**Product**

A folding quadcopter with satellite positioning and a 4K camera on a three-axis gimbal. It is for hobby fliers and travellers who film outdoors and carry it in a day bag.

**Why**

We sell online, by parcel. The usual reasons for returns in this class are camera heads shaken loose in transit, broken propellers and short flights.

**Volume and price level**

- 40,000 a year
- Middle of the market: cost matters, but not ahead of a steady picture

**Targets**

- Flight time of 0.4 hours (24 minutes) a charge, at a mean draw of 69 W
- Ready to fly, with battery and camera: at most 650 g
- Folded, with propellers fitted: within 210 x 175 x 150 mm
- Picture stays level, from the horizon to straight down, while the aircraft leans up to 20° any way
- Control and live picture to 3 km in the open
- Holds its place outdoors in light wind, and low over the ground where satellite reception is poor

**Use and environment**

- Dry weather, 0 to 40 °C
- Daily landings at 1 m/s on hard, flat ground
- No load beyond its own camera

**Shipping and returns**

- Survives a 1 m drop in its sales carton, camera head included
- The customer changes the battery without tools, and a propeller with one small tool
- Our returns bench can exchange the camera head or an arm with hand tools

**Must fit**

- USB-C charging (plug opening 9 x 3.3 mm) from a 5 V, 2 A phone charger, overnight (8 hours)
- microSD card, 15 x 11 x 1 mm, reached without opening the aircraft
- Transport rules for lithium batteries

**Open**

Layout, materials, processes and suppliers.

# The design

## What 24 minutes asks of the rotors

**1. Aim well below the mass limit.** Hover power grows with mass to the power 1.5. At 550 g I expect 68 W. At the permitted 650 g it would be up to 68 × (650/550)^1.5 = 87 W; the electronics' share doesn't grow. So 550 g is the working figure: a weight of 5.4 N, or 1.35 N a rotor.

**2. Propellers 152 mm across.** For a given thrust, power falls as diameter grows. Propellers of 125 mm would need up to 68 × 152/125 = 83 W. Even 146 mm would take up to 68 × 152/146 = 71 W, more than the brief's 69 W. Each 1806 motor gives 2.7 N at its peak, so four lift 10.8 N, twice the weight, which leaves thrust for wind. The front motors stand 161 mm apart and the rear ones 160 mm, which leaves 9 mm between the front tips and 8 mm between the rear ones. The discs overlap the body, so the blades rise toward their tips and clear the roof by about 5 mm.

**3. Three cells in series.** They hold 11.1 V × 2.9 Ah = 32.2 Wh. Two cells would carry 68/7.4 = 9.2 A in a hover instead of 6.1 A, through the same contacts and leads.

## Folding long arms into a short bag

**4. The front arms pack outside the rear ones.** Arms laid end to end would make the narrowest parcel. But the hinges are 114.5 mm apart along the body, so each arm could reach only about 45 mm. That puts the front motors 125 mm apart and forces smaller propellers. Instead the rear arms swing 110° forward against the body, and the front arms swing 80° back outside them. The price is a packed width of 158 mm.

**5. A spring detent holds each arm.** The motor's reaction, up to 0.032 N·m, pushes every arm toward folding. A 21 N spring presses an acetal cam with 45° flanks into a notch under the arm. At a mean radius of 4.9 mm this holds 21 × 4.9 = 103 N·mm, or 0.10 N·m, before friction helps. In the open position the tooth bears on one flank only, so it presses the arm against its stop. It also lifts the knuckle against the pocket's roof and takes up the play there.

**6. Arms in PA6-GF30.** Peak thrust bends the rear root with 2.7 N × 65 mm = 0.18 N·m. Glass-filled nylon is stiffer than the body's PC-ABS. Each arm is an open channel closed by a cover. The cover carries the motor and hides its screws.

## A steady picture that survives the parcel

**7. Direct-drive gimbal motors.** Gears would add backlash to the picture. A 30 g camera with its centre 1 mm off the axis needs 0.03 × 9.81 × 1 = 0.3 mN·m, and each motor is rated at 5. A 12 x 6 x 5 mm steel weight brings the camera close to balance. The loom runs through 3 mm hollow shafts, since a loop outside would pull on the motors.

**8. Four silicone dampers, two steel posts.** The dampers keep rotor vibration from the camera. If one tears, the heads of the posts catch the plate after it drops 1.1 mm.

**9. The skids' cross brace is also the transport lock.** A separate foam clamp is easily lost. Two chairs on the brace hold the gimbal's fork in roll and yaw. For flight the brace slides 25 mm aft and clicks into place.

**10. Fixed skids.** The camera hangs low, so the aircraft needs tall legs. Folding legs would add four joints, and fixed ones already fit the packed height. With the roll axis level, the camera clears the ground by about 6 mm or more at every pitch angle.

## Body, heat and radio

**11. The battery slides in from the tail.** A chamfer along its top lets it enter one way up only. Two latches hold it, and their springs take 4 N, rising to 6.5 N when pressed. The cells have 2.2 mm to swell.

**12. Boards go where their senses work.** The satellite antenna lies under the plastic nose roof. The compass sits on a tongue at the main board's tail, far from the battery leads at the front. Height sensors and a flow camera look down through the belly for low hovering. The Wi-Fi antennas sit in the rear legs, away from the boards. The 1.5 W video encoder has a finned heat sink over air holes.

## Making

- **Injection mouldings, 34 different ones.** At 40,000 a year the tools are worth having. Shells have walls of 1.0 to 1.3 mm, with draft and cored bosses.
  - PC-ABS: body, skids and gimbal; flame-retardant grade for the battery case
  - PA6-GF30: arms, covers and propellers
  - Acetal: cams and latches, which slide
  - PC: nose window and light lenses
  - ABS: battery tunnel
- **Dampers:** pressed silicone, stripped off a pin.
- **Turned:** stainless hinge pivots and idler pin, aluminium lens bezel.
- **Other metal:** stamped camera bracket, headed safety posts, sawn heat sink and balance weight, coiled springs.
- **Circuit boards:** eight kinds, in FR4.
- **Bought:** motors, cells, camera module, blade contacts, antennas, and 103 screws of seven kinds.

## Wires

- Three motor leads pass each hollow pivot, and the front pivots carry two lamp leads as well. The bore is 4.6 mm, less a silicone sleeve. No 5 A plug passes it, so the leads are soldered to the main board.
- Flat cables join the main, satellite, video and gimbal boards. The one to the gimbal has a loop that lets the damped plate float.

## Assembly and service

1. Screw the motors to the arm covers and close the arms.
2. Slide the arms into the hull and fit the pivots.
3. Fit the video board, battery tunnel, main board and satellite board, then the top shell.
4. Screw on the skids, which carry the detent springs and cams.
5. Build the gimbal, feeding the loom downward, plugs first. Slide it into the hull's hooks and lock it with two screws.
6. Close the belly box, clip on the brace, fit the propellers and slide in the battery.

The camera head comes off after the brace, four belly screws, one flat cable and two mount screws.

## Check against the brief

- **Flight time, 24 minutes: not shown yet.** With a tenth in reserve, 32.2 Wh × 0.9 / 68 W gives 25.6 minutes, but the 68 W is an estimate, so a timed flight has to confirm it. Cells of 2.6 Ah hold 28.9 Wh and would stop at 23 minutes.
- **Mean draw, 69 W: still to be proved.** I expect 68 W in a steady hover. That leaves only 1 W in hand, and the electronics draw the same whatever the propellers, so the hover draw has to be measured.
- **Mass, 650 g: met**, 550 g.
- **Folded size, 210 x 175 x 150 mm: met**, about 181 x 158 x 133 mm with the propellers turned along the body.
- **Level picture at 20° of lean: met with the gimbal facing ahead.** Roll has 35° each way. Pitch runs from 30° up to 25° beyond straight down. Near full yaw the fork passes a front leg. A limit on roll there would tilt the picture, so the controller limits yaw, far enough to leave 20° of roll free.
- **3 km radio, and holding position: to be tested.**
- **0 to 40 °C: to be tested**, the encoder first.
- **Landings at 1 m/s: to be tested.** The energy is 0.55 × 1²/2 = 0.28 J.
- **1 m carton drop: to be tested.** The brace doesn't lock pitch, so the carton needs a tray that supports the camera, which isn't drawn yet.
- **Battery without tools, propeller with one key: met.** Each propeller has two socket screws.
- **Camera head exchanged with hand tools: met.**
- **Arm exchanged with hand tools: missed.** The skid must come off and the leads need a soldering iron. Each lead needs its own small plug inside the arm, where there is more room than in the pivot, and enough slack under the top shell to draw the arm from its pocket, since the arm's cover opens only outside it. The plug's hold at 5 A and under vibration has to be tested.
- **Overnight charging, 8 hours: met**, about 5.5 hours. 2.9 Ah / 0.6 A is 4.8 hours, plus the slow finish. The cells take 12.6 V × 0.6 A = 7.6 W of the charger's 10 W.
- **USB-C and microSD: met.** The 9 x 3.3 mm socket has an opening of 9.4 x 3.7 mm. The card, 11 mm wide, is reached through a 12.4 mm notch in the belly box.
- **Battery transport rules: to be tested**, the finished pack to UN 38.3.
- **Price level: not costed.** The many tools and screws are the main risk.

One more hazard: the customer must slide the brace aft before flight. If it is forgotten, the gimbal motors push against the lock. The controller must therefore try yaw and roll at start-up, read the Hall sensors, and refuse take-off while the fork is held.

Three points are open, and the model that follows doesn't show them yet: release waits for the plugs and slack in the arms' leads, the carton's tray, and the start-up check for a forgotten brace.

design.py (build123d, millimetres) builds the pieces and their assembly, and ends with product, the parts list, where each made piece names the folder of its shop programs. Its other words: bodies: what moves as one, the first standing still; joins: how the copies of a body hold; joints: a tree, each at 0 in the pose drawn; stops: copies that meet at the end of a range; followers: pushed along until they touch; springs: their two ends; cables: drawn only; order: each copy with the way it comes from, and how far; show: about six seconds of the product at work; limbs: a latch, tab or flap that bends as part of its piece; yearly: how many are made in a year; spec: the ratings, loads, sizes and flows of such a product; drives: what moves each axis; tools: tool points with their payload; balances: it walks, flies, swims or balances. Part 1 of 3:

FILE: design.py
"""Folding GPS camera quadcopter with loop skids and a three-axis gimbal. The nose points to -y, its left side is +x."""

import math
from functools import cache

from build123d import *


# Mouldings and their screws
WALL, DRAFT, LEAST_DRAFT = 1.2, 1.0, 0.6
SMALL, LARGE = 1.7, 2.0  # thread-forming screws
PILOT = {SMALL: 1.35, LARGE: 1.6}
PASS = {1.6: 1.8, SMALL: 1.9, LARGE: 2.2}
HEAD_ROOM = {1.6: 3.5, SMALL: 3.5, LARGE: 4.1}
BOSS, GLUE_GAP, PLAY = 3.8, 0.14, 0.2
BOARD = 1.0

# Body
NOSE_Y, TAIL_Y, FLOOR_Z, PLAN_Z = -85.3, 80, 84, 112
NOSE_X, WAIST_X, SHOULDER_X, KEEL_X, EAVE = 20.6, 24.2, 31, 20, 0.9
EAVE_STEP = (26, 1)  # from this y aft the eave stands so much further out
FRONT_END_Y, REAR_START_Y = -36, 38
BAND_Z, CHINE_Z, NOSE_R, HULL_WALL = 87.3, 93.3, 3, 1.3
FRONT_PLAN = [(NOSE_X, NOSE_Y, 1.8), (28.3, -77.5, 3), (SHOULDER_X, -72, 3), (SHOULDER_X, FRONT_END_Y, 2.5)]
REAR_PLAN = [(SHOULDER_X, REAR_START_Y, 2.5), (SHOULDER_X, TAIL_Y, 3.5)]
SEAM = [(-95, 110.5), (-73, 110.5), (-66, 112.8), (-50, 114.4), (FRONT_END_Y + 1, 115), (FRONT_END_Y + 6, 118.5), (REAR_START_Y - 4, 118.5), (REAR_START_Y - 1, 116.4), (95, 113.6)]
RIDGE = [(-90, 117.2, 2.6), (-68, 120.2, 4.2), (-45, 122.6, 5.2), (0, 126, 5.9), (28, 126.2, 6.2), (55, 124.3, 6.2), (85, 121, 6)]  # y, height, fall to the sides
CROWN_X, CROWN_EDGE = 34, 1.3
SCOOP = [(18.3, 80), (14, 93.8, 4)]  # the recess under the nose window
WINDOW_Z, NOSE_CAP, WINDOW = 104.2, (40.6, 15.6, 4.4), (37.2, 12, 2.8)
NOSE_CAP_T, WINDOW_T, NOSE_PEG_X, NOSE_PEG = 2, 1, 12, 2.1
SHELL_SCREWS = [(18, -78, 114.3), (25, -41.5, 114.3), (25.5, 68, 115.7)]  # x, y, top of the hull's boss
DECK_SCREWS = [(19.6, -26), (19.6, 21)]  # hold main board and battery tunnel
GPS_SCREW, GPS_Z, GPS_BOARD = (12, -64), 108.5, (29, 23, -72)
BELLY_Y, BELLY_Z, BELLY_BEVEL = (1, 68), 70, 3.5
BELLY_SCREWS, EAR_Z = [(11, BELLY_Y[0] - 2.4), (11, BELLY_Y[1] + 2.4)], 79.5  # driven from below, ahead of and behind the box
VIDEO_SCREWS = [(14.8, 20.8), (14, 61)]
GRILLE, GRILLE_R, FLOW_EYE_Y, AIR_HOLE = (7.6, 25.5), (1.1, 2.1, 4), 14.7, (13, 52)
INLET_Y, INLET_PITCH, INLET_D = 48.5, 2.6, 1.6
VIDEO_Z, VIDEO_BOARD, VIDEO_CHIP_Y = 81, (35.6, 60, 34.5), 40.5
LINK_HOLE = (17.2, 12)  # flat cable between the two boards

# Battery, tunnel and main board
CELL, CELL_Y = (28, 115, 9), -41
PACK_X, PACK_Z, PACK_WALL, PACK_FRONT = 15.3, (85.4, 116.9), 1.0, -52  # leaves the cells 2.2, or 8%, to swell under the charge lead
PACK_KEY, PACK_LEAD_IN = 2, 1.2  # chamfers: along the top, so that the pack enters one way up only, and round the nose
PACK_MID = sum(PACK_Z) / 2
CAP_X, CAP_Z, CAP_END = 18, (80.5, 118.5), 94
BUTTON, BUTTON_Y, BUTTON_Z, BUTTON_X = (8, 9), 86.5, 87, 19.6
BARB_Y, BARB_Z, BARB_X, LATCH_X = (74.4, 78), (87.2, 90), 16.6, (12.15, 14.15)
FLAP_X, TRUNNION_D, TRUNNION_L, LATCH_TURN = (14.6, 16.6), 1.6, 1.1, 7.5  # each latch is a flap that hangs on trunnions at the seam of the case
LATCH_HINGE = (16.1, PACK_MID - 0.9)
LATCH_PIN, LATCH_TRAVEL, SPRING_POCKET = (3, 8), 1.9, 1.6
PACK_BOARD, PACK_BOARD_Y, CHARGE_LAMP_X = (27.4, 27.6), -43.5, -7
CHARGE_BOARD, CHARGE_Z, CHARGE_SCREW = (20, 17.4, 84), PACK_MID - 1.6 - BOARD, (4.8, 78)
PLUG_X = -6
BAY_X, BAY_TOP, TUNNEL_Y, TUNNEL_SIDE_Y = PACK_X + 0.3, PACK_Z[1] + 0.3, (-55.4, 27), -33.5
MAIN_Z, MAIN_BOARD, COMPASS_TONGUE = BAY_TOP + 1.3, (44.4, 76, 7), (12, 22)
POWER_BUTTON_Y, POWER_SEAT_Z, SWITCH_H, SWITCH_TRAVEL = 40, 123.9, 2.5, 0.25
BUTTON_D, BUTTON_RIM, FOAM_FITTED = 7, 10.2, 0.65  # the foam ring is 1 thick when free

# Arms: x runs from the hinge along the arm, y toward the side where the motor stands, z from the arm's underside
# The rear arms fold first, against the body; the front arms pack outside them
HINGE_X, SWEEP = 24.2, 20
ARM = {
    "front": dict(y=-56, z=89.5, way=-1, reach=64.7, top=16.7, cup=10, rim=18, ramp=(45.2, 54.2), post=49.3, mouth=22.8, ledge=(-68, -37.6), packed=80),
    "rear": dict(y=58.5, z=94.5, way=1, reach=64, top=15.5, cup=7.8, rim=17.5, ramp=(47, 52.5), post=43, mouth=18.2, ledge=(39.8, 72), packed=110),
}
ARM_IN, ARM_OUT, MOTOR_OFF, KNUCKLE_R, CUP_R, ARM_BEVEL = 1, 12.6, 12.5, 6.5, 11.7, 2
HEEL = (8.6, 15.6)  # the corner that is the open stop
FLANK = [(3.1, -5.4), (9.4, -0.85)]  # the face that is a front arm's stop when packed
RAMP_SLOTS = (46, 52.6, 1.1, 2.2)  # three under each rear arm: from, to, width, pitch
WIRE_GROOVE = (4.6, 1.3)  # the leads lie in it while an arm slides into its pocket
LEDGE_T, POCKET_GAP = 5.5, 0.3
LAMP_U, LAMP_SIZE, LAMP_BOARD_Z = (22, 35), 3.2, 5.2
SEAT_DROP, SEAT_T, LEAD_WAY, SPINE_V, SPINE_H, LEADS_V = 2.5, 1.5, 228, 8.6, 5.5, 4.2
PIVOT_D, PIVOT_BORE, PIVOT_FLANGE, PIVOT_SEAT, PIVOT_L, PIVOT_SCREW = 7, 4.6, (10, 0.6), 3.8, 7.4, (3.2, 5.2)
CAM_D, CAM_LUG, CAM_Z, TOOTH, TOOTH_RESERVE = 7.6, (3, 5.9), (-4.2, 3.8), 1, 0.3
COIL_GRIP = 0.08  # the skid's spigot and the cam's bore each grip an end coil, so that spring and cam stay with the skid
HINGE_SPRING = dict(wire=0.8, outer=5.3, coils=5, fitted=8.2, free=10.5)
LATCH_SPRING = dict(wire=0.5, outer=4.4, coils=7, fitted=LATCH_PIN[1] + LATCH_TRAVEL, free=13)  # 4 N, and 6.5 pressed

# Rotors: 1.35 N each in a hover at 8,800 rpm and 2.4 A; 2.7 N at 12,500 rpm and 4.7 A
BELL_D, BELL_Z, MOTOR_PCD, SHAFT_D, STATOR = 23, (2.9, 11.3, 14.2), 12, 3, (18, 6)
HUB_D, HUB_H, HUB_SCREW_R, HUB_CLAMP = 13.5, 9.4, 3.6, 5.7
BLADE = [(5, 6.5, 30, 2.4), (12, 10, 30, 1.9), (22, 17, 29, 1.5), (35, 16, 20, 1.4), (50, 12.5, 14, 1.3), (66.5, 9, 11, 1.2), (76, 4.5, 9.5, 1.2)]  # radius, chord, pitch angle, thickness
BLADE_TOP, BLADE_RISE, BLADE_CAMBER = 6, 0.035, 0.04  # the tips rise to clear the roof
AEROFOIL, TRAILING_EDGE = [(0.03, 0.55), (0.12, 0.88), (0.3, 1), (0.6, 0.92), (0.8, 0.8), (0.92, 0.66)], 0.4  # share of the chord, share of the thickness; a full tail, so that the mould fills

# Skids: x of the open side, y and z of the loop's inner edge, depth and width of the channel, length of the bend
SKID = [(18.5, -40.5, 83.2, 9.5, 11, 0), (30.8, -45.4, 58, 8.6, 9.6, 7), (38.2, -54.6, 8, 7.8, 7.8, 6), (38.2, 54, 8, 7.8, 7.8, 6), (32.6, 47.4, 61.5, 8.4, 9.2, 7), (20.4, 39.3, 88.2, 8.8, 9.4, 0)]
SKID_W, SKID_WEB, SKID_BEVEL, SKID_WALL, BAR_H = SKID[2][4], 2.5, 3.2, 1.3, 6.8
FOOT_Y, FOOT_L, BAR_RIBS, LEG_RIBS = (-42.2, 40.2), 13, (-41.8, -1, 39.8), {"front": (30, 58), "rear": (30, 50)}
COAX_SLOT_Y = 51.3
FLANGE_T, FLANGE_BEVEL_X = 1.9, 27.2
SPRING_PAD = (13, 4.4)  # length and depth of the wedge that stiffens a flange under its detent spring
FLANGE = {"front": [(18.4, -62.5), (23.8, -63.2), (24.9, -69, 1), (30.2, -69, 2), (30.4, -36.6, 2), (18.4, -36.6)], "rear": [(20.3, 38.8), (30.2, 38.8, 1), (30.2, 79, 3), (20.3, 79, 1)]}
FLANGE_SCREWS = {"front": [(21.9, -45.4), (27.4, -65.8)], "rear": [(22.5, 44.7), (25, 69)]}
BRACE_Y, BRACE_TOP, BRACE_Z, TONGUE = (-33, -23), 26.8, (12.6, 16.6), (5.2, 0)
BRACE_TRAVEL, CHAIR_X = 25, (15, 17)  # forward, its chairs hold the gimbal's fork for transport; it is slid aft for flight
CLIP_PLAY, CLIP_T, CLIP_HOOK, BEAD = 0.1, 1, 0.9, (0.25, 0.9)  # the beads that it clicks over: height, and length of a ramp of 15 degrees

# Gimbal
DAMPER_X, DAMPER_Y, EYE_D, EYE_SLOT, NECK_D, BALL_D, COLLAR_D = 18.8, (-70.7, -17), 12.6, 5.2, 6.4, 13, 9.2
BALL_HOLLOW = 10.4
PLATE_Z, MOUNT_Z, PLATE_X, PLATE_Y = (68.5, 72.4), (79.7, 84), 13, (-73, -14.5)
HOOK_Y, HOOK_L, HOOK_TRAVEL, MOUNT_SCREW = (-56, -39), 5, 6, (8.5, -11.6)
GRIP, POST_D = (14.2, -77.8), 3
POSTS = [(0, -69.5), (8, -19.4)]  # the rear one stands aside for the flat cable
GIMBAL_BOARD, GIMBAL_BOARD_Z, GIMBAL_SCREWS = (25, 42, -44), 72.9, [(10.2, -62.2), (10.2, -25.8)]
YAW_Y, YAW_CUP, YAW_FACE = -51.4, (22.3, 58.7, 68.1), 61.9
PITCH_Y, PITCH_Z, TILT = -64.5, 28, 23
GIMBAL_RANGE = {"yaw": (-30, 30), "roll": (-35, 35), "pitch": (-30, 115)}  # from straight ahead and level; pitch counts downward, and its last 25 keep the lens plumb while the nose is up
OVERRUN, YAW_STOP_R, PITCH_STOP_R, STOP_D = 3, 11.4, 7.8, 2.2  # stops beyond the ranges keep a hand from winding up the loom
ROLL_LUG, PITCH_STOP = 9, (PITCH_Y, PITCH_Z + PITCH_STOP_R)  # half the lug's angle, and the stop screw's place
SERVO_D, SERVO_H, SERVO_BASE_R, SERVO_BELL_R = 17.6, 7.4, 6.2, 5
LOOM_WAY = 3  # every bore on the loom's way passes its plugs, which are 2 x 0.9 across
YAW_ARM_X, DRUM_D, DRUM_Y, YAW_KNEE_Z = 6, 21.4, (-30.2, -20), 48.8
YAW_COVER_SCREWS = [(-2.6, 43.5), (8.1, PITCH_Z + 8.1), (-8.1, PITCH_Z - 8.1)]
ROLL_FACE, FORK_X, FORK_Y, FORK_H, FORK_CAP_D = -33.2, (19.5, 24.8), (-37, -33.4), 14.5, 21.7
FORK_SCREWS = [(PITCH_Y - 8.4, 0), (-39.5, 3.6)]
CAMERA, CAMERA_Y, CAMERA_UP, FACE_T, ROOF_FALL = (38, 35.8, 2), (-12.8, 17.4), 1.8, 2, 1.8
GROOVE_PITCH, GROOVE_Y = 2.6, (-2, 8)  # cooling grooves run aft from these, on the roof and under the floor
LENS_X, BEZEL_D, BEZEL_H = 5.9, 24.6, 2.8
VENT, VENT_PITCH, VENT_ROWS = (-14.3, 14), (2, 2.25), (6, 5, 4)
CAMERA_POSTS, IMAGE_SCREWS = [(14.8, 14.2), (-14.8, -11.9)], [(-5, CAMERA_UP + 7.6), (-5, CAMERA_UP - 7.6)]
DRIVER_WAY, DRIVER_PLACE = 4.5, (CAMERA_POSTS[1][0], PITCH_Z - 1)  # through the fork's web to the camera's lower screw
BRACKET_Y, BRACKET_T, BRACKET_H, BRACKET_END, IMAGE_BOARD = 11.8, 1.2, 20.4, 13.5, (24.4, 20.4, 3.2)
IDLER = (4, 7, 2)  # MR74 ball bearing
WEIGHT, WEIGHT_PLACE = (12, 6, 5), (11.3, -6.3)  # brings the camera's centre of mass onto the pitch and roll axes

SIDES = (1, -1)
ADD, CUT, COMMON, APART = Mode.ADD, Mode.SUBTRACT, Mode.INTERSECT, Mode.PRIVATE


# ---- Sketch and feature helpers. Along "Z" a point is (x, y), along "Y" (x, z), along "X" (y, z).

def slope(degrees):
    return math.tan(math.radians(degrees))


def polar(radius, degrees, centre=(0, 0)):
    return centre[0] + radius * math.cos(math.radians(degrees)), centre[1] + radius * math.sin(math.radians(degrees))


def spot(axis, a, b, h):
    return Vector({"X": (h, a, b), "Y": (a, h, b), "Z": (a, b, h)}[axis])


def both(half):
    """An outline from its half at x > 0."""
    return [*half, *((-p[0], *p[1:]) for p in reversed(half))]


def pairs(places):
    return [(side * p[0], p[1]) for p in places for side in SIDES]


def flipped(points, side):
    return [(side * p[0], *p[1:]) for p in points]


def rect(a0, a1, b0, b1, r=0):
    return [(a0, b0, r), (a1, b0, r), (a1, b1, r), (a0, b1, r)]


def centred(w, h, r=0, at=(0, 0)):
    return rect(at[0] - w / 2, at[0] + w / 2, at[1] - h / 2, at[1] + h / 2, r)


def outline(points, h, inset=0, axis="Z"):
    """A sketch at height h: a polygon of (a, b) or (a, b, corner radius), moved in by inset."""
    flat = [Vector(*p[:2]) for p in points]
    hand = math.copysign(1, sum(a.cross(b).Z for a, b in zip(flat, flat[1:] + flat[:1])))
    corners = []
    for k, point in enumerate(points):
        come, go = (flat[k] - flat[k - 1]).normalized(), (flat[(k + 1) % len(flat)] - flat[k]).normalized()
        turn = math.atan2(come.cross(go).Z, come.dot(go))
        corner = flat[k] + Vector(0, 0, hand).cross(come + go) * (inset / (1 + come.dot(go)))
        if len(point) < 3 or not point[2]:
            corners.append([corner])
            continue
        r = max(point[2] - inset * hand * math.copysign(1, turn), 0.3)
        leg, bulge = r * math.tan(abs(turn) / 2), r / math.cos(turn / 2) - r
        corners.append([corner - come * leg, corner + (go - come).normalized() * bulge, corner + go * leg])
    corners = [[spot(axis, p.X, p.Y, h) for p in corner] for corner in corners]
    edges = []
    for corner, following in zip(corners, corners[1:] + corners[:1]):
        edges += [Edge.make_three_point_arc(*corner)] if len(corner) == 3 else []
        edges.append(Edge.make_line(corner[-1], following[0]))
    return Face(Wire(edges))


def pad(points, h0, h1, draft=0, inset=0, axis="Z", mode=ADD):
    """Extrudes an outline from h0 to h1, narrowing by the draft."""
    sketch = outline(points, h0, inset, axis)
    if not draft:
        return extrude(sketch, abs(h1 - h0), dir=spot(axis, 0, 0, h1 - h0).normalized(), mode=mode)
    return loft([sketch, outline(points, h1, inset + slope(draft) * abs(h1 - h0), axis)], ruled=True, mode=mode)


def pocket(points, h0, h1, draft=0, inset=0, axis="Z"):
    return pad(points, h0, h1, draft, inset, axis, CUT)


def peg(place, d, h0, h1, draft=0, axis="Z"):
    plane, length = Plane(spot(axis, *place[:2], h0), z_dir=spot(axis, 0, 0, h1 - h0)), abs(h1 - h0)
    return Solid.make_cone(d / 2, d / 2 - slope(draft) * length, length, plane) if draft else Solid.make_cylinder(d / 2, length, plane)


def bosses(places, d, h0, h1, draft=0, axis="Z", mode=ADD):
    """Round bosses, d across at h0."""
    return add([peg(place, d, h0, h1, draft, axis) for place in places], mode=mode)


def holes(places, d, h0, h1, draft=0, axis="Z"):
    return bosses(places, d, h0, h1, draft, axis, CUT)


def pilots(places, size, mouth, end):
    """Cored holes for thread-forming screws, along z."""
    holes(places, PILOT[size] + 0.04, mouth, end, LEAST_DRAFT)


def lead_ins(places, d, mouth, way, axis="Z"):
    """Chamfers 0.3 at the mouths of bores; way is the sign of the direction into them."""
    holes(places, d + 0.6, mouth, mouth + 0.35 * way, 45, axis)


def screw_seats(places, size, outside, seat, through, axis="Z"):
    """Counterbores from outside down to the seat, and the clearance holes on from there."""
    holes(places, HEAD_ROOM[size], seat, outside, -DRAFT, axis)
    holes(places, PASS[size], seat, through, 0, axis)


def turned(profile, mode=ADD):
    """Revolves an outline of (radius, z) about z."""
    return revolve(outline(profile, 0, axis="Y"), Axis.Z, mode=mode)


def ring(inner, outer, z0, z1, mode=ADD):
    return turned(rect(inner / 2, outer / 2, z0, z1), mode)


def arc_bar(centre, radii, angles, h0, h1, axis="Z"):
    """The part of a ring between two radii and two angles."""
    inner, outer = ([spot(axis, *polar(r, a, centre), h0) for a in (angles[0], sum(angles) / 2, angles[1])] for r in radii)
    edges = [Edge.make_three_point_arc(*inner), Edge.make_line(inner[2], outer[2]), Edge.make_three_point_arc(*outer[::-1]), Edge.make_line(outer[0], inner[0])]
    return Solid.extrude(Face(Wire(edges)), spot(axis, 0, 0, h1 - h0))


def spun(points, degrees, centre=(0, 0)):
    c, s = math.cos(math.radians(degrees)), math.sin(math.radians(degrees))
    return [(centre[0] + p[0] * c - p[1] * s, centre[1] + p[0] * s + p[1] * c, *p[2:]) for p in points]


def mirrored(shape, plane):
    with BuildPart() as twin:
        mirror(shape, about=plane)
    return twin.part


# ---- Body

def under_seam():
    return [*SEAM, (SEAM[-1][0], 60), (SEAM[0][0], 60)]


def keel_section():
    return both([(KEEL_X - 0.1, FLOOR_Z, 0.6), (KEEL_X, BAND_Z), (WAIST_X - 0.5, CHINE_Z, 2), (WAIST_X + 0.1, 125)])


def ledge_z(end):
    return ARM[end]["z"] - LEDGE_T


def hinge_place(end):
    return HINGE_X, ARM[end]["y"]


def stop_tangent():
    """Where the arm's stop face leaves its knuckle."""
    return polar(KNUCKLE_R, math.degrees(math.atan2(HEEL[1], HEEL[0]) + math.acos(KNUCKLE_R / math.hypot(*HEEL))))


def pocket_plan(end):
    """The hinge pocket on the left side. Its slanted wall is the open stop, and the one opposite the stop when packed."""
    arm, back = ARM[end], -KNUCKLE_R - POCKET_GAP
    (hx, hy), (tx, ty) = spun([HEEL, stop_tangent()], SWEEP)
    corner = (back, ty + (back + 0.05 - tx) * (hy - ty) / (hx - tx), 3)
    if end == "front":
        u, v = FLANK[1]
        recess = [(back, back, 3), (0, back), *spun([(u, v - 0.05), (u + 8, v - 0.05)], SWEEP - arm["packed"]), (20, -16)]
    else:
        recess = [(back, -6, 3), (ARM_IN - 0.05, -14), (ARM_IN - 0.05, -15.6), (-3, -17.5), (-3, -31.5), (20, -32)]
    plan = [(20, arm["mouth"] + 0.3), (hx - 0.05, arm["mouth"]), (hx - 0.05, hy), corner, *recess]
    return [(HINGE_X + p[0], arm["y"] + arm["way"] * p[1], *p[2:]) for p in plan]


def pocket_z(end):
    return ARM[end]["z"] - POCKET_GAP, ARM[end]["z"] + ARM[end]["top"] + POCKET_GAP


def pivot_screw(end):
    return HINGE_X - PIVOT_SCREW[0], ARM[end]["y"] - ARM[end]["way"] * PIVOT_SCREW[1]


@cache
def hinge_pocket(end):
    (low, high), back = pocket_z(end), HINGE_X - KNUCKLE_R - POCKET_GAP
    flare = 30 * slope(LEAST_DRAFT)
    with BuildPart() as room:
        pad(pocket_plan(end), low - 1, high + 1)
        pad([(back, low), (back + 30, low - flare), (back + 30, high + flare), (back, high)], -100, 100, axis="Y", mode=COMMON)
    return room.part


@cache
def hull_body(inset=0):
    """The hull's outer form, or the room inside it."""
    lean = slope(DRAFT) * (125 - PLAN_Z)
    with BuildPart() as body:
        pad(both(FRONT_PLAN), 125, FLOOR_Z + inset, DRAFT, inset - lean)
        chin = [(NOSE_Y - 0.6, 135), (NOSE_Y + 0.45, FLOOR_Z, NOSE_R), (0, FLOOR_Z), (0, 135)]
        pad(chin, -40, 40, inset=inset, axis="X", mode=COMMON)
        pad(both(REAR_PLAN), 125, ledge_z("rear") + inset, DRAFT, inset - lean)
        pad(keel_section(), FRONT_END_Y - 8, REAR_START_Y + 0.6 + 2 * inset, inset=inset, axis="Y")
        with BuildPart(mode=APART) as keel:
            pad(both([*keel_section()[:2], (KEEL_X, CHINE_Z)]), REAR_START_Y, TAIL_Y, inset=inset, axis="Y")
            pad([(0, 80), (TAIL_Y - 0.7, 80), (TAIL_Y - 0.4, 97), (0, 97)], -40, 40, inset=inset, axis="X", mode=COMMON)
        add(keel.part)
    return body.part


@cache
def hinge_housing(end):
    """The walls round a hinge pocket and the ledge under it, on the left side."""
    low, high = pocket_z(end)
    with BuildPart() as housing:
        pad(pocket_plan(end), high + 1.4, FLOOR_Z, -LEAST_DRAFT, -WALL)
        pad(rect(HINGE_X - 7.6, 40, *ARM[end]["ledge"]), low, FLOOR_Z, -LEAST_DRAFT)
        add(hull_body(WALL / 2), mode=COMMON)
    return housing.part


def cam_key(end, play):
    return centred(CAM_LUG[0] + play, 2 * CAM_LUG[1] + play, 0, hinge_place(end))


def hook_section(side):
    top = MOUNT_Z[1] - WALL - PLAY
    return flipped([(PLATE_X + 0.3, top), (PLATE_X + 0.3, top - WALL), (PLATE_X + 3.8, top - WALL), (PLATE_X + 3.9, FLOOR_Z + 0.5), (PLATE_X + 2.6, FLOOR_Z + 0.5), (PLATE_X + 2.6, top)], side)


@cache
def make_hull():
    deck = FLOOR_Z + HULL_WALL
    with BuildPart() as hull:
        add(hull_body())
        add(hull_body(HULL_WALL), mode=CUT)
        pad(under_seam(), -40, 40, axis="X", mode=COMMON)
        for end in ARM:
            add([hinge_housing(end), mirrored(hinge_housing(end), Plane.YZ)])
            add([hinge_pocket(end), mirrored(hinge_pocket(end), Plane.YZ)], mode=CUT)
            low, high = pocket_z(end)
            hinges, screws = pairs([hinge_place(end)]), pairs([pivot_screw(end)])
            # Upper bearing, with a boss for the screw that holds the pivot's flange
            bosses(hinges, PIVOT_D + 3.2, high + PIVOT_SEAT, high + 1, -DRAFT)
            with BuildPart(mode=APART) as stepped:
                bosses(screws, BOSS, high + PIVOT_SEAT + PIVOT_FLANGE[1], high + 1, -DRAFT)
                holes(hinges, 2 * math.hypot(*PIVOT_SCREW), high + PIVOT_SEAT, high + 5)
            add(stepped.part)
            holes(hinges, PIVOT_D, high - 1, high + 5)
            lead_ins(hinges, PIVOT_D, high + PIVOT_SEAT, -1)
            pilots(screws, SMALL, high + 5, high - 1)
            # Guide of the detent cam, and the skid's screws
            holes(hinges, CAM_D + PLAY, low + 1, ledge_z(end), -LEAST_DRAFT)
            pilots(pairs(FLANGE_SCREWS[end]), LARGE, ledge_z(end), low + 0.5)
            for side in SIDES:
                pocket(flipped(cam_key(end, PLAY), side), low + 1, ledge_z(end), -LEAST_DRAFT)
        # Cored from below, behind the skids' flanges
        for side in SIDES:
            for core, end in ((rect(25.3, 29.2, -49, -38, 1), "front"), (rect(18.4, 24.2, -42, -38, 1), "front"), (rect(25.8, 29.4, 39.6, 51.2, 1), "rear"), (rect(20.9, 24.7, 47, 51.2, 1), "rear")):
                pocket(flipped(core, side), ledge_z(end), pocket_z(end)[0] - 1.4, DRAFT)
        # Nose: scoop and the holes of the nose cap
        pad(rect(-18.5, 18.5, NOSE_Y + 1, NOSE_Y + 2.6), SCOOP[1][1] + WALL, FLOOR_Z + 1.4, -LEAST_DRAFT, 0.3)
        scoop = loft([outline(both(SCOOP), NOSE_Y - 0.3, -0.6, "Y"), outline(both(SCOOP), NOSE_Y + 1.1, 0.6, "Y")], ruled=True, mode=APART)
        add(scoop.rotate(Axis((0, NOSE_Y, SCOOP[1][1]), (1, 0, 0)), DRAFT), mode=CUT)
        holes(pairs([(NOSE_PEG_X, WINDOW_Z)]), NOSE_PEG, NOSE_Y - 1, NOSE_Y + 2, axis="Y")
        # Battery bay: mouth and runners
        pocket(both([(BAY_X, deck), (BAY_X + 0.3, 125)]), TAIL_Y - 3, TAIL_Y + 1, axis="Y")
        for x, y in pairs([(7, 0)]):
            pad(rect(x - 0.6, x + 0.6, PACK_FRONT + 1, TAIL_Y - 2), deck - 0.2, PACK_Z[0])
        pad(rect(-11, 11, TUNNEL_Y[0] - 1.5, TUNNEL_Y[0] - 0.1), deck - 0.2, deck + 2.5)
        # Screw posts
        for (x, y, top), base in zip(SHELL_SCREWS, (FLOOR_Z + 0.8, pocket_z("front")[0] - 0.5, pocket_z("rear")[1] + 1)):
            bosses(pairs([(x, y)]), BOSS, top, base, -LEAST_DRAFT)
            pilots(pairs([(x, y)]), SMALL, top, top - 4.35)
        with BuildPart(mode=APART) as pillars:
            for side in SIDES:
                for x, y in DECK_SCREWS:
                    pad(flipped([(x - 1.9, y - 1.7, 1.6), (30, y - 1.7), (30, y + 1.7), (x - 1.9, y + 1.7, 1.6)], side), MAIN_Z - WALL, FLOOR_Z, -LEAST_DRAFT)
            add(hull_body(WALL / 2), mode=COMMON)
        add(pillars.part)
        pilots(pairs(DECK_SCREWS), SMALL, MAIN_Z - WALL, MAIN_Z - 6)
        bosses(pairs([GPS_SCREW]), BOSS, GPS_Z, FLOOR_Z + 0.8, -LEAST_DRAFT)
        pilots(pairs([GPS_SCREW]), SMALL, GPS_Z, GPS_Z - 4.6)
        for screws, foot, end in ((BELLY_SCREWS, EAR_Z, FLOOR_Z), ([MOUNT_SCREW], MOUNT_Z[0], FLOOR_Z + 0.2), (VIDEO_SCREWS, VIDEO_Z, deck + 1)):
            bosses(pairs(screws), BOSS, foot, FLOOR_Z + 0.5, -DRAFT)
            pilots(pairs(screws), SMALL, foot, end)
        pocket(centred(2.4, 8, 0.8, LINK_HOLE), FLOOR_Z - 1, deck + 1)
        # Hooks of the gimbal's slide, closed behind
        for side in SIDES:
            for y in HOOK_Y:
                closed = y + HOOK_L / 2 + PLAY
                pocket(flipped(rect(PLATE_X + 0.1, PLATE_X + 2.6, y - HOOK_L / 2 - PLAY, closed), side), FLOOR_Z - 1, deck + 0.01)
                pad(hook_section(side), y - HOOK_L / 2, closed, axis="Y")
                pad([*hook_section(side)[1:4], (side * (PLATE_X + 0.3), FLOOR_Z + 0.5)], closed, closed + WALL, axis="Y")
    return hull.part


def shell_plan(waist, step=0):
    stepped = [(waist, EAVE_STEP[0] - step, 2), (waist + step, EAVE_STEP[0] + step, 2)] if step else []
    return both([*FRONT_PLAN, (waist, FRONT_END_Y, 1.5), *stepped, (waist + step, REAR_START_Y, 1.5), *REAR_PLAN])


def bay_mouth():
    """The top shell's share of the battery's mouth. Its corners are filled to suit the pack's chamfers."""
    corner = PACK_KEY + 0.5
    return both([(BAY_X + 0.4, 110), (BAY_X + 0.2, BAY_TOP - corner), (BAY_X + 0.2 - corner, BAY_TOP)])


@cache
def crown(lower=0):
    """All that lies under the arched roof."""
    sections = []
    for y, z, fall in RIDGE:
        left, top, right = (Vector(x, y, z - lower - fall * bool(x)) for x in (-CROWN_X, 0, CROWN_X))
        sides = Wire.make_polygon([right, (CROWN_X, y, 100), (-CROWN_X, y, 100), left], close=False)
        sections.append(Face(Wire([Edge.make_three_point_arc(left, top, right), *sides.edges()])))
    with BuildPart() as roof:
        loft(sections)
    return roof.part


@cache
def shell_room(inset):
    with BuildPart() as room:
        pad(shell_plan(WAIST_X), 105, 130, DRAFT, inset - slope(DRAFT) * (PLAN_Z - 105))
        add(crown(inset), mode=COMMON)
    return room.part


@cache
def make_top_shell():
    with BuildPart() as shell:
        pad(shell_plan(WAIST_X + EAVE, EAVE_STEP[1]), 105, 130, DRAFT, -slope(DRAFT) * (PLAN_Z - 105))
        add(crown(), mode=COMMON)
        fillet(max(shell.faces().filter_by(lambda f: f.center().Z > 118), key=lambda f: f.area).edges(), CROWN_EDGE)
        add(shell_room(WALL), mode=CUT)
        pocket(under_seam(), -40, 40, axis="X")
        for x, y, top in SHELL_SCREWS:
            with BuildPart(mode=APART) as cups:
                bosses(pairs([(x, y)]), 5.4, top, 128, -DRAFT)
                add(crown(WALL / 2), mode=COMMON)
            add(cups.part)
            screw_seats(pairs([(x, y)]), SMALL, 130, top + WALL, top - 1)
        pocket(bay_mouth(), TAIL_Y - 3, TAIL_Y + 1, axis="Y")
        # Opening of the power button, and a rib over the battery's tail
        bosses([(0, POWER_BUTTON_Y)], BUTTON_RIM + 0.4, POWER_SEAT_Z, POWER_SEAT_Z + 0.9)
        holes([(0, POWER_BUTTON_Y)], BUTTON_D + 2 * PLAY, 115, 130)
        with BuildPart(mode=APART) as rib:
            pad(rect(-12, 12, 70, 71), BAY_TOP, 128, -LEAST_DRAFT)
            add(crown(WALL / 2), mode=COMMON)
        add(rib.part)
    return shell.part


@cache
def make_power_button():  # a foam ring on its rim keeps it lightly on the switch, wherever the board lies
    r, rim = BUTTON_D / 2, BUTTON_RIM / 2
    with BuildPart() as button:
        turned([(0, 0.2), (2.4, 0.2), (2.4, -1.7), (rim, -1.7), (rim, -FOAM_FITTED), (r, -FOAM_FITTED), (r - 0.05, 2, 0.5), (0, 2)])
        bosses([(0, 0)], 2.4, 0.4, MAIN_Z + BOARD + SWITCH_H - POWER_SEAT_Z)
    return button.part


@cache
def make_nose_cap():
    """Lies on the nose with its back at y = 0."""
    places = pairs([(NOSE_PEG_X, 0)])
    with BuildPart() as cap:
        pad(centred(*NOSE_CAP), 0, -NOSE_CAP_T, 8, axis="Y")
        fillet(cap.faces().sort_by(Axis.Y)[0].edges(), 0.6)
        pocket(centred(*WINDOW), WINDOW_T - NOSE_CAP_T, -3, inset=-0.05, axis="Y")
        bosses(places, NOSE_PEG - 0.1, -0.5, 2, axis="Y")
    return cap.part


@cache
def make_nose_window():
    with BuildPart() as window:
        pad(centred(*WINDOW), WINDOW_T - NOSE_CAP_T, -NOSE_CAP_T, 2, axis="Y")
    return window.part


def belly_plan():
    return rect(-KEEL_X, KEEL_X, *BELLY_Y, 5)


@cache
def belly_body(inset=0):
    knee, lean = BELLY_Z + BELLY_BEVEL, 0.25
    with BuildPart() as body:
        loft([outline(belly_plan(), FLOOR_Z + inset, inset), outline(belly_plan(), knee + 0.4 * inset, inset + lean), outline(belly_plan(), BELLY_Z + inset, lean + BELLY_BEVEL + 0.4 * inset)], ruled=True)
    return body.part


@cache
def belly_notches():
    with BuildPart() as notches:
        pad(both([(5.5, VIDEO_Z - 2.7), (5.8, FLOOR_Z + 1)]), BELLY_Y[0] - 1, BELLY_Y[0] + 2, axis="Y")
        pad([(43, VIDEO_Z - 2.6), (45.4, VIDEO_Z - 2.6), (45.7, FLOOR_Z + 1), (42.7, FLOOR_Z + 1)], -25, 25, axis="X")
        pad(both([(6.2, VIDEO_Z - 6, 2), (6.6, FLOOR_Z + 1)]), BELLY_Y[1] - 2, BELLY_Y[1] + 1, axis="Y")
    return notches.part


@cache
def make_belly_box():  # a cover: it goes on last, over the video board and its plugs
    floor = BELLY_Z + WALL
    with BuildPart() as belly:
        add(belly_body())
        bosses(pairs(BELLY_SCREWS), BOSS + 2.6, FLOOR_Z, EAR_Z - WALL, DRAFT)
        add(belly_body(WALL), mode=CUT)
        holes(pairs(BELLY_SCREWS), BOSS + PLAY, EAR_Z, FLOOR_Z + 1, -DRAFT)
        holes(pairs(BELLY_SCREWS), PASS[SMALL], EAR_Z, EAR_Z - 2)
        # Grilles of the height sensors, eye of the flow camera, and air inlets
        for centre in pairs([GRILLE]):
            holes([centre], 2 * GRILLE_R[0], BELLY_Z - 1, floor + 1)
            add([arc_bar(centre, GRILLE_R[1:], (90 * k - 33, 90 * k + 33), BELLY_Z - 1, floor + 1) for k in range(4)], mode=CUT)
        holes([(0, FLOW_EYE_Y)], 5, BELLY_Z - 1, floor + 1)
        holes([AIR_HOLE], 3.5, BELLY_Z - 1, floor + 1)
        holes([(INLET_PITCH * (k - 1.5), INLET_Y) for k in range(4)], INLET_D, BELLY_Z - 1, floor + 1)
        # Air outlets at the tail, and notches for the leads and for a fingernail at the microSD card
        for k in range(-2, 3):
            pocket(centred(2, 2.6, 0.6, (4 * k, BELLY_Y[1] - 2.9)), BELLY_Z - 1, floor + 4)
        add(belly_notches(), mode=CUT)
    return belly.part


def socket_opening():
    return centred(9.4, 12.4, 0.5, (PLUG_X, PACK_MID))


def tunnel_gap(y):
    return centred(2 * BAY_X + 8, 6.4, 0, (0, y))


@cache
def make_battery_tunnel():
    roof, deck, (front, back), x = BAY_TOP + 1, FLOOR_Z + HULL_WALL, TUNNEL_Y, BAY_X + 1.1
    with BuildPart() as tunnel:
        pad(both([(14.3, front - 1), (14.3, TUNNEL_SIDE_Y), (x, TUNNEL_SIDE_Y), (x, back)]), roof, deck, -LEAST_DRAFT)
        pocket(rect(-20, 20, front - 2, front), deck, roof)
        pocket(rect(-BAY_X, BAY_X, front + 1.6, back + 2), BAY_TOP, deck, -LEAST_DRAFT)
        pocket(rect(-20, 20, TUNNEL_SIDE_Y - 2, back + 2), deck, deck + 3)
        for _, y in DECK_SCREWS:
            pocket(tunnel_gap(y), BAY_TOP, deck, -LEAST_DRAFT)
        for x, y in pairs(DECK_SCREWS):
            pad(centred(7, 5.4, 1.5, (x - math.copysign(1.2, x), y)), MAIN_Z - WALL, MAIN_Z)
            pad(centred(2.4, 5.4, 0, (math.copysign(BAY_X, x), y)), BAY_TOP, MAIN_Z - 0.1)
        holes(pairs(DECK_SCREWS), PASS[SMALL], BAY_TOP, MAIN_Z + 1)
        for y, width in ((-26, 27), (-9, 22), (8, 22)):  # the first window leaves room for the leads' ends under the main board
            pocket(centred(width, 12, 2, (0, y)), BAY_TOP - 1, roof + 1)
        # The contact block passes the front wall and is screwed to it
        pocket(socket_opening(), front - 2, front + 3, axis="Y")
        holes([(PLUG_X, PACK_MID + 9 * side) for side in SIDES], PASS[LARGE], front - 2, front + 3, axis="Y")
    return tunnel.part


# ---- Battery

@cache
def pack_body(side, inset=0):
    """The lower (-1) or upper (1) half of the battery, or the room in it."""
    k, (low, high), lead = (side + 1) // 2, PACK_Z, PACK_LEAD_IN
    with BuildPart() as body:
        pad(rect(-PACK_X, PACK_X, PACK_FRONT, TAIL_Y + 4, 1.2), PACK_MID - side * inset, PACK_Z[k] - side * inset, LEAST_DRAFT, inset)
        nose = [(PACK_FRONT - 5, low + lead + 5), (PACK_FRONT + lead + 5, low - 5), (100, low - 5), (100, high + 5), (PACK_FRONT + lead + 5, high + 5), (PACK_FRONT - 5, high - lead - 5)]
        pad(nose, -20, 20, inset=inset, axis="X", mode=COMMON)
        pad(both([(PACK_X + 5, low - 5), (PACK_X + 5, high - PACK_KEY - 5.15), (PACK_X - PACK_KEY - 5.15, high + 5)]), -100, 100, inset=inset, axis="Y", mode=COMMON)
        pad(rect(-CAP_X, CAP_X, TAIL_Y + 0.2, CAP_END, 0)[:2] + [(CAP_X, CAP_END, 3), (-CAP_X, CAP_END, 3)], PACK_MID - side * inset, CAP_Z[k] - side * inset, LEAST_DRAFT, inset)
        fillet(body.faces().sort_by(Axis.Z)[-k].edges().filter_by(lambda e: e.center().Y > TAIL_Y + 3), 2.4 - inset)
    return body.part


def button_outline(drop=0):
    return centred(BUTTON[0], BUTTON[1] + drop, 3.6, (BUTTON_Y, BUTTON_Z - drop / 2))


def latch_openings():
    """In the tray: the button's, which it sinks in by 0.3 as it swings, and the barb's; each with the x where it starts."""
    return (button_outline(0.3), FLAP_X[1] - 0.2), (rect(*BARB_Y, BARB_Z[0], BARB_Z[1] + 0.1), LATCH_X[1] - 0.3)


def pack_openings():
    """The blade socket's, ahead, and in the tail the USB-C socket's (9 x 3.3) and the charge lamp's, each with the y between which it is cut."""
    tail = (CAP_END + 1, CAP_END - PACK_WALL - 0.2)
    return (socket_opening(), PACK_FRONT - 1, PACK_FRONT + 2), (centred(9.4, 3.7, 0.6, (0, PACK_MID)), *tail), (centred(2, 2, 0.8, (CHARGE_LAMP_X, PACK_MID)), *tail)


def battery_half(side):
    k, x, reach = (side + 1) // 2, PACK_X - PACK_WALL, BUTTON[0] / 2 + 0.3
    with BuildPart() as ribs:  # slots of the protection board, and bearings of the latches
        for hand in SIDES:
            for y in (PACK_BOARD_Y + 0.7, PACK_BOARD_Y - BOARD - 0.7):
                pad(flipped(rect(PACK_X - 2.6, PACK_X, y - 0.55, y + 0.55), hand), PACK_Z[k] - side * 4, PACK_Z[k], -LEAST_DRAFT)
            for span in ((TAIL_Y + 0.4, BUTTON_Y - reach - 0.2), (BUTTON_Y + reach + 0.2, CAP_END)):
                pad(flipped(rect(x, CAP_X, *span), hand), PACK_MID, CAP_Z[k], -LEAST_DRAFT)
        add(pack_body(side, PACK_WALL / 2) + pad(rect(-17.4, 17.4, TAIL_Y + 0.8, CAP_END - 0.6, 2.4), PACK_MID, PACK_MID + side, mode=APART), mode=COMMON)
    with BuildPart() as half:
        add(pack_body(side))
        add(pack_body(side, PACK_WALL), mode=CUT)
        add(ribs.part)
        for opening in pack_openings():
            pocket(*opening, axis="Y")
    return half.part


def latch_spring_x():
    return FLAP_X[0] + SPRING_POCKET - LATCH_SPRING["fitted"]


@cache
def make_battery_tray():
    seat, cradle, top = latch_spring_x(), LATCH_SPRING["outer"] + 2 * PLAY, BUTTON_Z + 3
    lugs = [(rect(13.1, 14.2, -50.9, -48), rect(13.1, 14.7, -51.4, -48)), (rect(10.6, 13.6, 91.8, 92.9), rect(10.6, 15, 91.8, 93.4))]
    with BuildPart() as fittings:  # roots of the lugs, the charge board's ledges and posts, and the springs' block
        for side in SIDES:
            for plan, height in (*((root, PACK_MID) for _, root in lugs), (rect(6.6, 7.6, 91.6, 93.4), CHARGE_Z)):
                pad(flipped(plan, side), height, CAP_Z[0], -LEAST_DRAFT)
        bosses(pairs([CHARGE_SCREW]), BOSS, CHARGE_Z, CAP_Z[0], -LEAST_DRAFT)
        pad(centred(2 * (seat + WALL), cradle + 2 * WALL, 0, (0, BUTTON_Y)), top, CAP_Z[0], -LEAST_DRAFT)
        add(pack_body(-1, PACK_WALL / 2), mode=COMMON)
    with BuildPart() as tray:
        add(battery_half(-1))
        add(fittings.part)
        holes(pairs([CHARGE_SCREW]), PILOT[SMALL], CHARGE_Z, CHARGE_Z - 4.6)
        pocket(centred(2 * seat - 3.2, cradle, 0.5, (0, BUTTON_Y)), top, CAP_Z[0] + PACK_WALL, DRAFT)
        (x, z), notch, reach = LATCH_HINGE, (TRUNNION_D + PLAY) / 2, BUTTON[0] / 2 + TRUNNION_L + PLAY
        for side in SIDES:
            for opening, start in latch_openings():
                pocket(opening, side * start, side * 20, inset=-PLAY, axis="X")
            pocket(flipped([(x - notch, z - notch, 0.8), (x + notch, z - notch, 0.8), (x + notch, z + 3), (x - notch, z + 3)], side), BUTTON_Y - reach, BUTTON_Y + reach, axis="Y")
            pocket(flipped(rect(seat + 0.03, seat + 4, BUTTON_Y - cradle / 2, BUTTON_Y + cradle / 2), side), BUTTON_Z - cradle / 2, top + 1, -LEAST_DRAFT)
            for lug, _ in lugs:  # they locate the lid for welding
                pad(flipped(lug, side), PACK_MID, PACK_MID + 1.5, 5)
    return tray.part


@cache
def make_battery_lid():  # the ridge that melts in the ultrasonic weld is left off
    return battery_half(1)


@cache
def make_left_latch():
    (inner, outer), (x, z) = LATCH_X, LATCH_HINGE
    front, back = BUTTON_Y - BUTTON[0] / 2, BUTTON_Y + BUTTON[0] / 2
    with BuildPart() as latch:
        pad([*button_outline()[:2], (back, z), (front, z)], *FLAP_X, axis="X")
        pad(button_outline(), FLAP_X[1], BUTTON_X, DRAFT, axis="X")
        fillet(latch.faces().sort_by(Axis.X)[-1].edges(), 0.5)
        bosses([(x, z)], TRUNNION_D, front - TRUNNION_L, back + TRUNNION_L, axis="Y")
        # The arm reaches forward inside the case; its barb has a ramp of 24 degrees and a square back
        barb = [(inner, BARB_Y[0]), (PACK_X - 0.1, BARB_Y[0]), (BARB_X, BARB_Y[1] - 0.4), (BARB_X, BARB_Y[1]), (outer, BARB_Y[1])]
        pad([*barb, (outer, front), (FLAP_X[0] + 0.5, front), (FLAP_X[0] + 0.5, front + 1.5), (inner, front + 1.5)], *BARB_Z)
        holes([(BUTTON_Y, BUTTON_Z)], LATCH_SPRING["outer"] + 3 * PLAY, FLAP_X[0], FLAP_X[0] + SPRING_POCKET, axis="X")
    return latch.part


@cache
def make_right_latch():
    return mirrored(make_left_latch(), Plane.YZ)


# ---- Arms

def motor_place(end):
    return ARM[end]["reach"], MOTOR_OFF


def cover_screws(end):
    return [(16.5, SPINE_V), (ARM[end]["post"], SPINE_V)]


def arm_plan(end):
    reach = ARM[end]["reach"]
    return [stop_tangent(), FLANK[0], (12, ARM_IN, 10), (reach, ARM_IN), (reach, MOTOR_OFF + 6), (reach - 8.5, MOTOR_OFF + 6), (reach - 13, ARM_OUT, 6), (18, ARM_OUT), (*HEEL, 1.5)]


@cache
def arm_body(end, inset=0):
    """The arm's outer form, or the room inside it."""
    arm = ARM[end]
    split, (start, stop) = arm["top"] - ARM_BEVEL, arm["ramp"]
    under = [(-20, 0), (start, 0, 5), (stop, arm["cup"], 3), (90, arm["cup"]), (90, 40), (-20, 40)]
    with BuildPart() as body:
        pad(arm_plan(end), split, -1, DRAFT, inset)
        pad(under, -20, 40, inset=inset, axis="Y", mode=COMMON)
        if inset:
            pad(arm_plan(end), split, 25, -DRAFT, inset)
        else:
            long_edges = [e for e in body.edges() if all(19 < p.X < arm["reach"] - 14.5 and p.Z < arm["cup"] + 0.01 for p in (e @ 0.5,)) and abs((e % 0.5).Y) < 0.1 and abs((e % 0.5).X) > 0.3]
            fillet(long_edges, 1.2)
            pad(arm_plan(end), split, arm["top"], 12)
        bosses([(0, 0)], 2 * (KNUCKLE_R - inset), split, 4 if inset else 0, DRAFT)
        bosses([(0, 0)], 2 * (KNUCKLE_R - inset), split, 25 if inset else arm["top"] + POCKET_GAP, -DRAFT if inset else 0)
        bosses([motor_place(end)], 2 * (CUP_R - inset), split, arm["cup"] + inset, DRAFT)
        bosses([motor_place(end)], 2 * (CUP_R - inset), split, 25 if inset else arm["rim"], -DRAFT if inset else DRAFT)
    return body.part


def notch_section(reserve=0):
    """A notch with flanks of 45 degrees. With a reserve, the tooth bears on one flank only and could sink in so much further."""
    half = TOOTH + 0.3
    return [(-half, 0), (-0.3 + reserve, TOOTH + reserve), (0.3 + reserve, TOOTH + reserve), (half + 2 * reserve, 0)]


def vent_slots(end):
    arm = ARM[end]
    return [rect(arm["reach"] - 15.4, arm["reach"] - 11.6, z, z + 1 + (k == 2), 0.3) for k in range(3) for z in [arm["cup"] + 1.25 + 2.05 * k]]


def wire_groove(end, mode=CUT):
    """Across the top of the knuckle, toward the back of the pocket."""
    width, depth = WIRE_GROOVE
    return pad(spun(rect(0, KNUCKLE_R + 1, -width / 2, width / 2), 180 - SWEEP), ARM[end]["top"] - depth, ARM[end]["top"] + 1, -DRAFT, mode=mode)


def lamp_window():
    return rect(*LAMP_U, ARM_OUT - LAMP_SIZE, ARM_OUT + 1)


@cache
def arm_shell(end):
    arm = ARM[end]
    with BuildPart() as shell:
        add(arm_body(end))
        add(arm_body(end, WALL), mode=CUT)
        # Knuckle: bore for the cam's pilot, the notches that press the open arm against its stop, and those for packed
        bosses([(0, 0)], 2 * KNUCKLE_R - 1.4, 0.5, 4)
        add(peg((0, 0), 2 * KNUCKLE_R + 4, 0.8, 2.2) & arm_body(end, WALL / 2))
        holes([(0, 0)], CAM_D + PLAY, 4, -1, -LEAST_DRAFT)
        for fold, reserve in ((0, TOOTH_RESERVE), (arm["packed"], 0)):
            notch = pad(notch_section(reserve), 2, KNUCKLE_R + 0.3, axis="Y", mode=APART)
            add([notch.rotate(Axis.Z, fold - SWEEP + turn) for turn in (0, 180)], mode=CUT)
        # Posts for the cover
        with BuildPart(mode=APART) as posts:
            for u, v in cover_screws(end):
                pad([(u - 1.9, v - 1.9, 1.8), (u + 1.9, v - 1.9, 1.8), (u + 1.9, 20), (u - 1.9, 20)], arm["top"] - SPINE_H, 0, -LEAST_DRAFT)
            add(arm_body(end, WALL / 2), mode=COMMON)
        add(posts.part)
        holes(cover_screws(end), PILOT[SMALL], arm["top"], arm["top"] - SPINE_H - 4.6)
        if end == "front":
            for u in (LAMP_U[0] - 1.1, LAMP_U[1] + 1.1):
                pad(rect(u - 0.55, u + 0.55, 6, ARM_OUT - 0.9), LAMP_BOARD_Z, 0.8, -DRAFT)
            pocket(lamp_window(), -1, LAMP_SIZE, inset=-0.05)
            for slot in vent_slots(end):
                pocket(slot, ARM_OUT - 1.4, ARM_OUT + 8, axis="Y")
        else:
            start, stop, width, pitch = RAMP_SLOTS
            for v in ((ARM_IN + ARM_OUT) / 2 + k * pitch for k in (-1, 0, 1)):
                pocket(rect(start, stop, v - width / 2, v + width / 2), -1, arm["cup"] + WALL + 0.5)
        wire_groove(end)
    return shell.part

def motor_screws(end):
    return [polar(MOTOR_PCD / 2, LEAD_WAY + 45 + 90 * k, motor_place(end)) for k in range(4)]


@cache
def arm_cover(end):
    """Closes the arm from above. Its drum stands in the cup, carries the motor and hides its screws; a spine leads the thrust to the arm's posts."""
    arm, centre, screws = ARM[end], motor_place(end), cover_screws(end)
    top, seat, floor, gap = arm["top"], arm["rim"] - SEAT_DROP, arm["cup"] + WALL, WALL + 0.1
    drum = 2 * (CUP_R - gap)
    with BuildPart() as cover:
        pad(arm_plan(end), top - WALL, top, inset=gap)
        bosses([(0, 0)], 2 * (KNUCKLE_R - gap), top - WALL, top)
        bosses([(0, 0)], PIVOT_D + 2.4, top - 3.4, top + POCKET_GAP)  # with the knuckle's rim, the thrust face under the pocket's roof
        bosses([centre], drum, top, floor, DRAFT)
        holes([centre], drum - 2.4, seat - SEAT_T, floor - 1, -LEAST_DRAFT)
        pad(rect(screws[0][0], screws[1][0], SPINE_V - 0.6, SPINE_V + 0.6), top - 0.6, top - SPINE_H, LEAST_DRAFT)
        pad(rect(screws[1][0], centre[0] - 7.2, SPINE_V - 1.2, SPINE_V + 1.2), top - 0.6, top - SPINE_H, LEAST_DRAFT)
        bosses(screws, 5.4, top, top - SPINE_H, LEAST_DRAFT)
        holes([centre], drum - 2, seat, top + 1)
        holes([(0, 0)], PIVOT_D, 0, top + 1)
        lead_ins([(0, 0)], PIVOT_D, top + POCKET_GAP, -1)
        wire_groove(end)
        holes([centre], 7, 0, top + 1)
        holes(motor_screws(end), PASS[LARGE], 0, top + 1)
        pocket(spun(rect(5.6, 8.6, -2, 2, 1), LEAD_WAY, centre), 0, top + 1)
        pocket(spun(rect(7, CUP_R, -2, 2), LEAD_WAY, centre), seat - SEAT_T, 0, -DRAFT)
        screw_seats(screws, SMALL, top + 1, top - SPINE_H + 1, 0)
    return cover.part


@cache
def make_front_right_arm():
    return arm_shell("front")


@cache
def make_front_left_arm():
    return mirrored(arm_shell("front"), Plane.XZ)


@cache
def make_rear_left_arm():
    return arm_shell("rear")


@cache
def make_rear_right_arm():
    return mirrored(arm_shell("rear"), Plane.XZ)


@cache
def make_front_right_cover():
    return arm_cover("front")


@cache
def make_front_left_cover():
    return mirrored(arm_cover("front"), Plane.XZ)


@cache
def make_rear_left_cover():
    return arm_cover("rear")


@cache
def make_rear_right_cover():
    return mirrored(arm_cover("rear"), Plane.XZ)


@cache
def make_light_lens():
    half, face = (LAMP_U[1] - LAMP_U[0]) / 2, LAMP_SIZE - 0.2
    with BuildPart() as lens:
        pad([(0, 0), (face, 0, 1.2), (face + 0.05, LAMP_SIZE), (0, LAMP_SIZE)], -half, half, axis="X")
    return lens.part


def sleeve_profile(d, bore, length, flange):
    """A flanged sleeve with its flange on z = 0 and a lead-in at its tip."""
    return [(bore / 2, flange[1]), (flange[0] / 2, flange[1]), (flange[0] / 2, 0), (d / 2, 0), (d / 2, 0.3 - length), (d / 2 - 0.3, -length), (bore / 2, -length)]


PIVOT = (PIVOT_D - 0.15, PIVOT_BORE, PIVOT_L, PIVOT_FLANGE)


@cache
def make_pivot():  # slides out once its screw is undone
    with BuildPart() as pivot:
        turned(sleeve_profile(*PIVOT))
    return pivot.part


@cache
def make_detent_cam():
    low, high = CAM_Z
    with BuildPart() as cam:
        turned([(0, low), (CAM_D / 2, low), (CAM_D / 2, high - 0.4), (CAM_D / 2 - 0.4, high), (0, high)])
        half = CAM_LUG[0] / 2
        pad(both([(half, low), (half, TOOTH + 0.3 - half), (0.4, TOOTH - 0.1)]), -CAM_LUG[1], CAM_LUG[1], axis="Y")
        holes([(0, 0)], HINGE_SPRING["outer"] - COIL_GRIP, HINGE_SPRING["fitted"] - LEDGE_T, low, -2)
    return cam.part


def coil(spring):
    with BuildPart() as tube:
        ring(spring["outer"] - 2 * spring["wire"], spring["outer"], 0, spring["fitted"])
    return tube.part


@cache
def make_detent_spring():
    return coil(HINGE_SPRING)


@cache
def make_latch_spring():
    return coil(LATCH_SPRING)


# ---- Propellers

def blade_point(row, share):
    """A point of the blade's mean line, at a share of the chord from the leading edge."""
    radius, chord, pitch, _ = row
    width, fall = chord * math.cos(math.radians(pitch)), chord * math.sin(math.radians(pitch))
    top = BLADE_TOP + max(radius - BLADE[2][0], 0) * BLADE_RISE
    return Vector(radius, (0.4 - share) * width, top - share * fall + 4 * BLADE_CAMBER * chord * share * (1 - share))


def blade_curve(row, side):
    """The upper (1) or lower (-1) face of a section, from its round nose to its thin tail."""
    stations = [(0, 0), *((share, row[3] * thick) for share, thick in AEROFOIL), (1, TRAILING_EDGE)]
    points = [blade_point(row, share) + Vector(0, 0, side * t / 2 / math.cos(math.radians(row[2]))) for share, t in stations]
    return Edge.make_spline(points, parameters=[math.sqrt(share) for share, _ in stations])


def blade_section(row):
    upper, lower = (blade_curve(row, side) for side in SIDES)
    return Face(Wire([upper, Edge.make_line(upper @ 1, lower @ 1), lower]))


@cache
def make_ccw_propeller():
    screws = [(0, side * HUB_SCREW_R) for side in SIDES]
    with BuildPart() as propeller:
        blade = loft([blade_section(row) for row in BLADE])
        add(blade.rotate(Axis.Z, 180))
        turned([(0, 0), (HUB_D / 2 - 0.05, 0), (HUB_D / 2, 4), (HUB_D / 2 - 0.1, HUB_H, 0.8), (0, HUB_H)])
        screw_seats(screws, LARGE, HUB_H + 1, HUB_CLAMP, -1)
        holes([(0, 0)], SHAFT_D + 0.05, -1, 3)
        holes(pairs([(3.9, 0)]), 2.8, 0, HUB_H - 1.5, LEAST_DRAFT)  # cored from below
    return propeller.part


@cache
def make_cw_propeller():
    return mirrored(make_ccw_propeller(), Plane.XZ)


# ---- Skids

def skid_stations():
    """Runs of stations along the loop, straights and bends in turn: (point, outward direction, depth, width)."""
    points = [Vector(*row[:3]) for row in SKID]
    outward = lambda way: Vector(0, way.Z, -way.Y).normalized()
    depth = lambda point, deep: BAR_H + (deep - BAR_H) * min((point.Z - SKID[2][2]) / 4, 1)
    runs, last = [], (points[0], Vector(0, -1, 0), *SKID[0][3:5])
    for before, corner, after, row in zip(points, points[1:], points[2:], SKID[1:]):
        a, b = corner + (before - corner).normalized() * row[5], corner + (after - corner).normalized() * row[5]
        bend = []
        for t in (k / 6 for k in range(7)):
            point = a * (1 - t) ** 2 + corner * (2 * t * (1 - t)) + b * t**2
            bend.append((point, outward((corner - a) * (1 - t) + (b - corner) * t), depth(point, row[3]), row[4]))
        runs += [[last, bend[0]], bend]
        last = bend[-1]
    return runs + [[last, (points[-1], Vector(0, 1, 0), *SKID[-1][3:5])]]


def channel_section(depth, width, inset=0):
    """The filled section (x from the open side, s across), or the room in it."""
    lean = slope(1.5)
    return [(-inset, inset - lean * inset), (width - inset, inset + lean * width), (width - inset, SKID_WEB - 0.1 * inset), (width - SKID_BEVEL - 0.6 * inset, depth - inset - lean * (width - SKID_BEVEL)), (-inset, depth - inset + lean * inset)]


def along_skid(section):
    """Lofts a section, given for each depth and width, round the loop."""
    with BuildPart() as loop:
        for run in skid_stations():
            loft([Face(Wire.make_polygon([point + Vector(x, 0, 0) + out * s for x, s in section(*size)])) for point, out, *size in run], ruled=len(run) == 2)
    return loop.part


def channel(depth, width):
    outer, inner = channel_section(depth, width), channel_section(depth, width, SKID_WALL)
    return [*outer, (0, inner[4][1]), *inner[3:0:-1], (0, inner[0][1])]


def flange_under(end, x, in_channel):
    """The flange's underside is drafted toward the core in the channel, and toward the cavity beside it."""
    return ledge_z(end) - FLANGE_T + slope(LEAST_DRAFT) * (18 - x if in_channel else x - 18)


def flange_section(end, in_channel):
    return [*((x, flange_under(end, x, in_channel)) for x in (17, 33)), (33, ledge_z(end) + 1), (17, ledge_z(end) + 1)]


def flange_bevel():
    """Under the outer edge of the rear flange, as (x, z)."""
    return [(FLANGE_BEVEL_X, flange_under("rear", FLANGE_BEVEL_X, False)), (SHOULDER_X, ledge_z("rear") - 0.7)]


def skid_flange(end):
    top, (x, y), (length, depth) = ledge_z(end), hinge_place(end), SPRING_PAD
    inner, outer = FLANGE[end][0][0], max(p[0] for p in FLANGE[end])
    with BuildPart() as flange:
        pad(FLANGE[end], top - FLANGE_T, top)
        pad(flange_section(end, False), -100, 100, axis="Y", mode=COMMON)
        if end == "rear":
            pocket([*flange_bevel(), (SHOULDER_X, top - 3), (FLANGE_BEVEL_X, top - 3)], 0, 100, axis="Y")
        wedge = [(inner, top - 0.5), (inner, top - depth), (x, top - depth + 0.4), (outer - 0.4, top - 0.9), (outer - 0.4, top - 0.5)]
        add(pad(wedge, y - length, y + length, axis="Y", mode=APART) & pad(centred(length, 20, 0, (y, top)), inner, outer, DRAFT, axis="X", mode=APART))
        bosses([(x, y)], HINGE_SPRING["outer"] - 2 * HINGE_SPRING["wire"] + COIL_GRIP, top, top + 2, 3)
    return flange.part
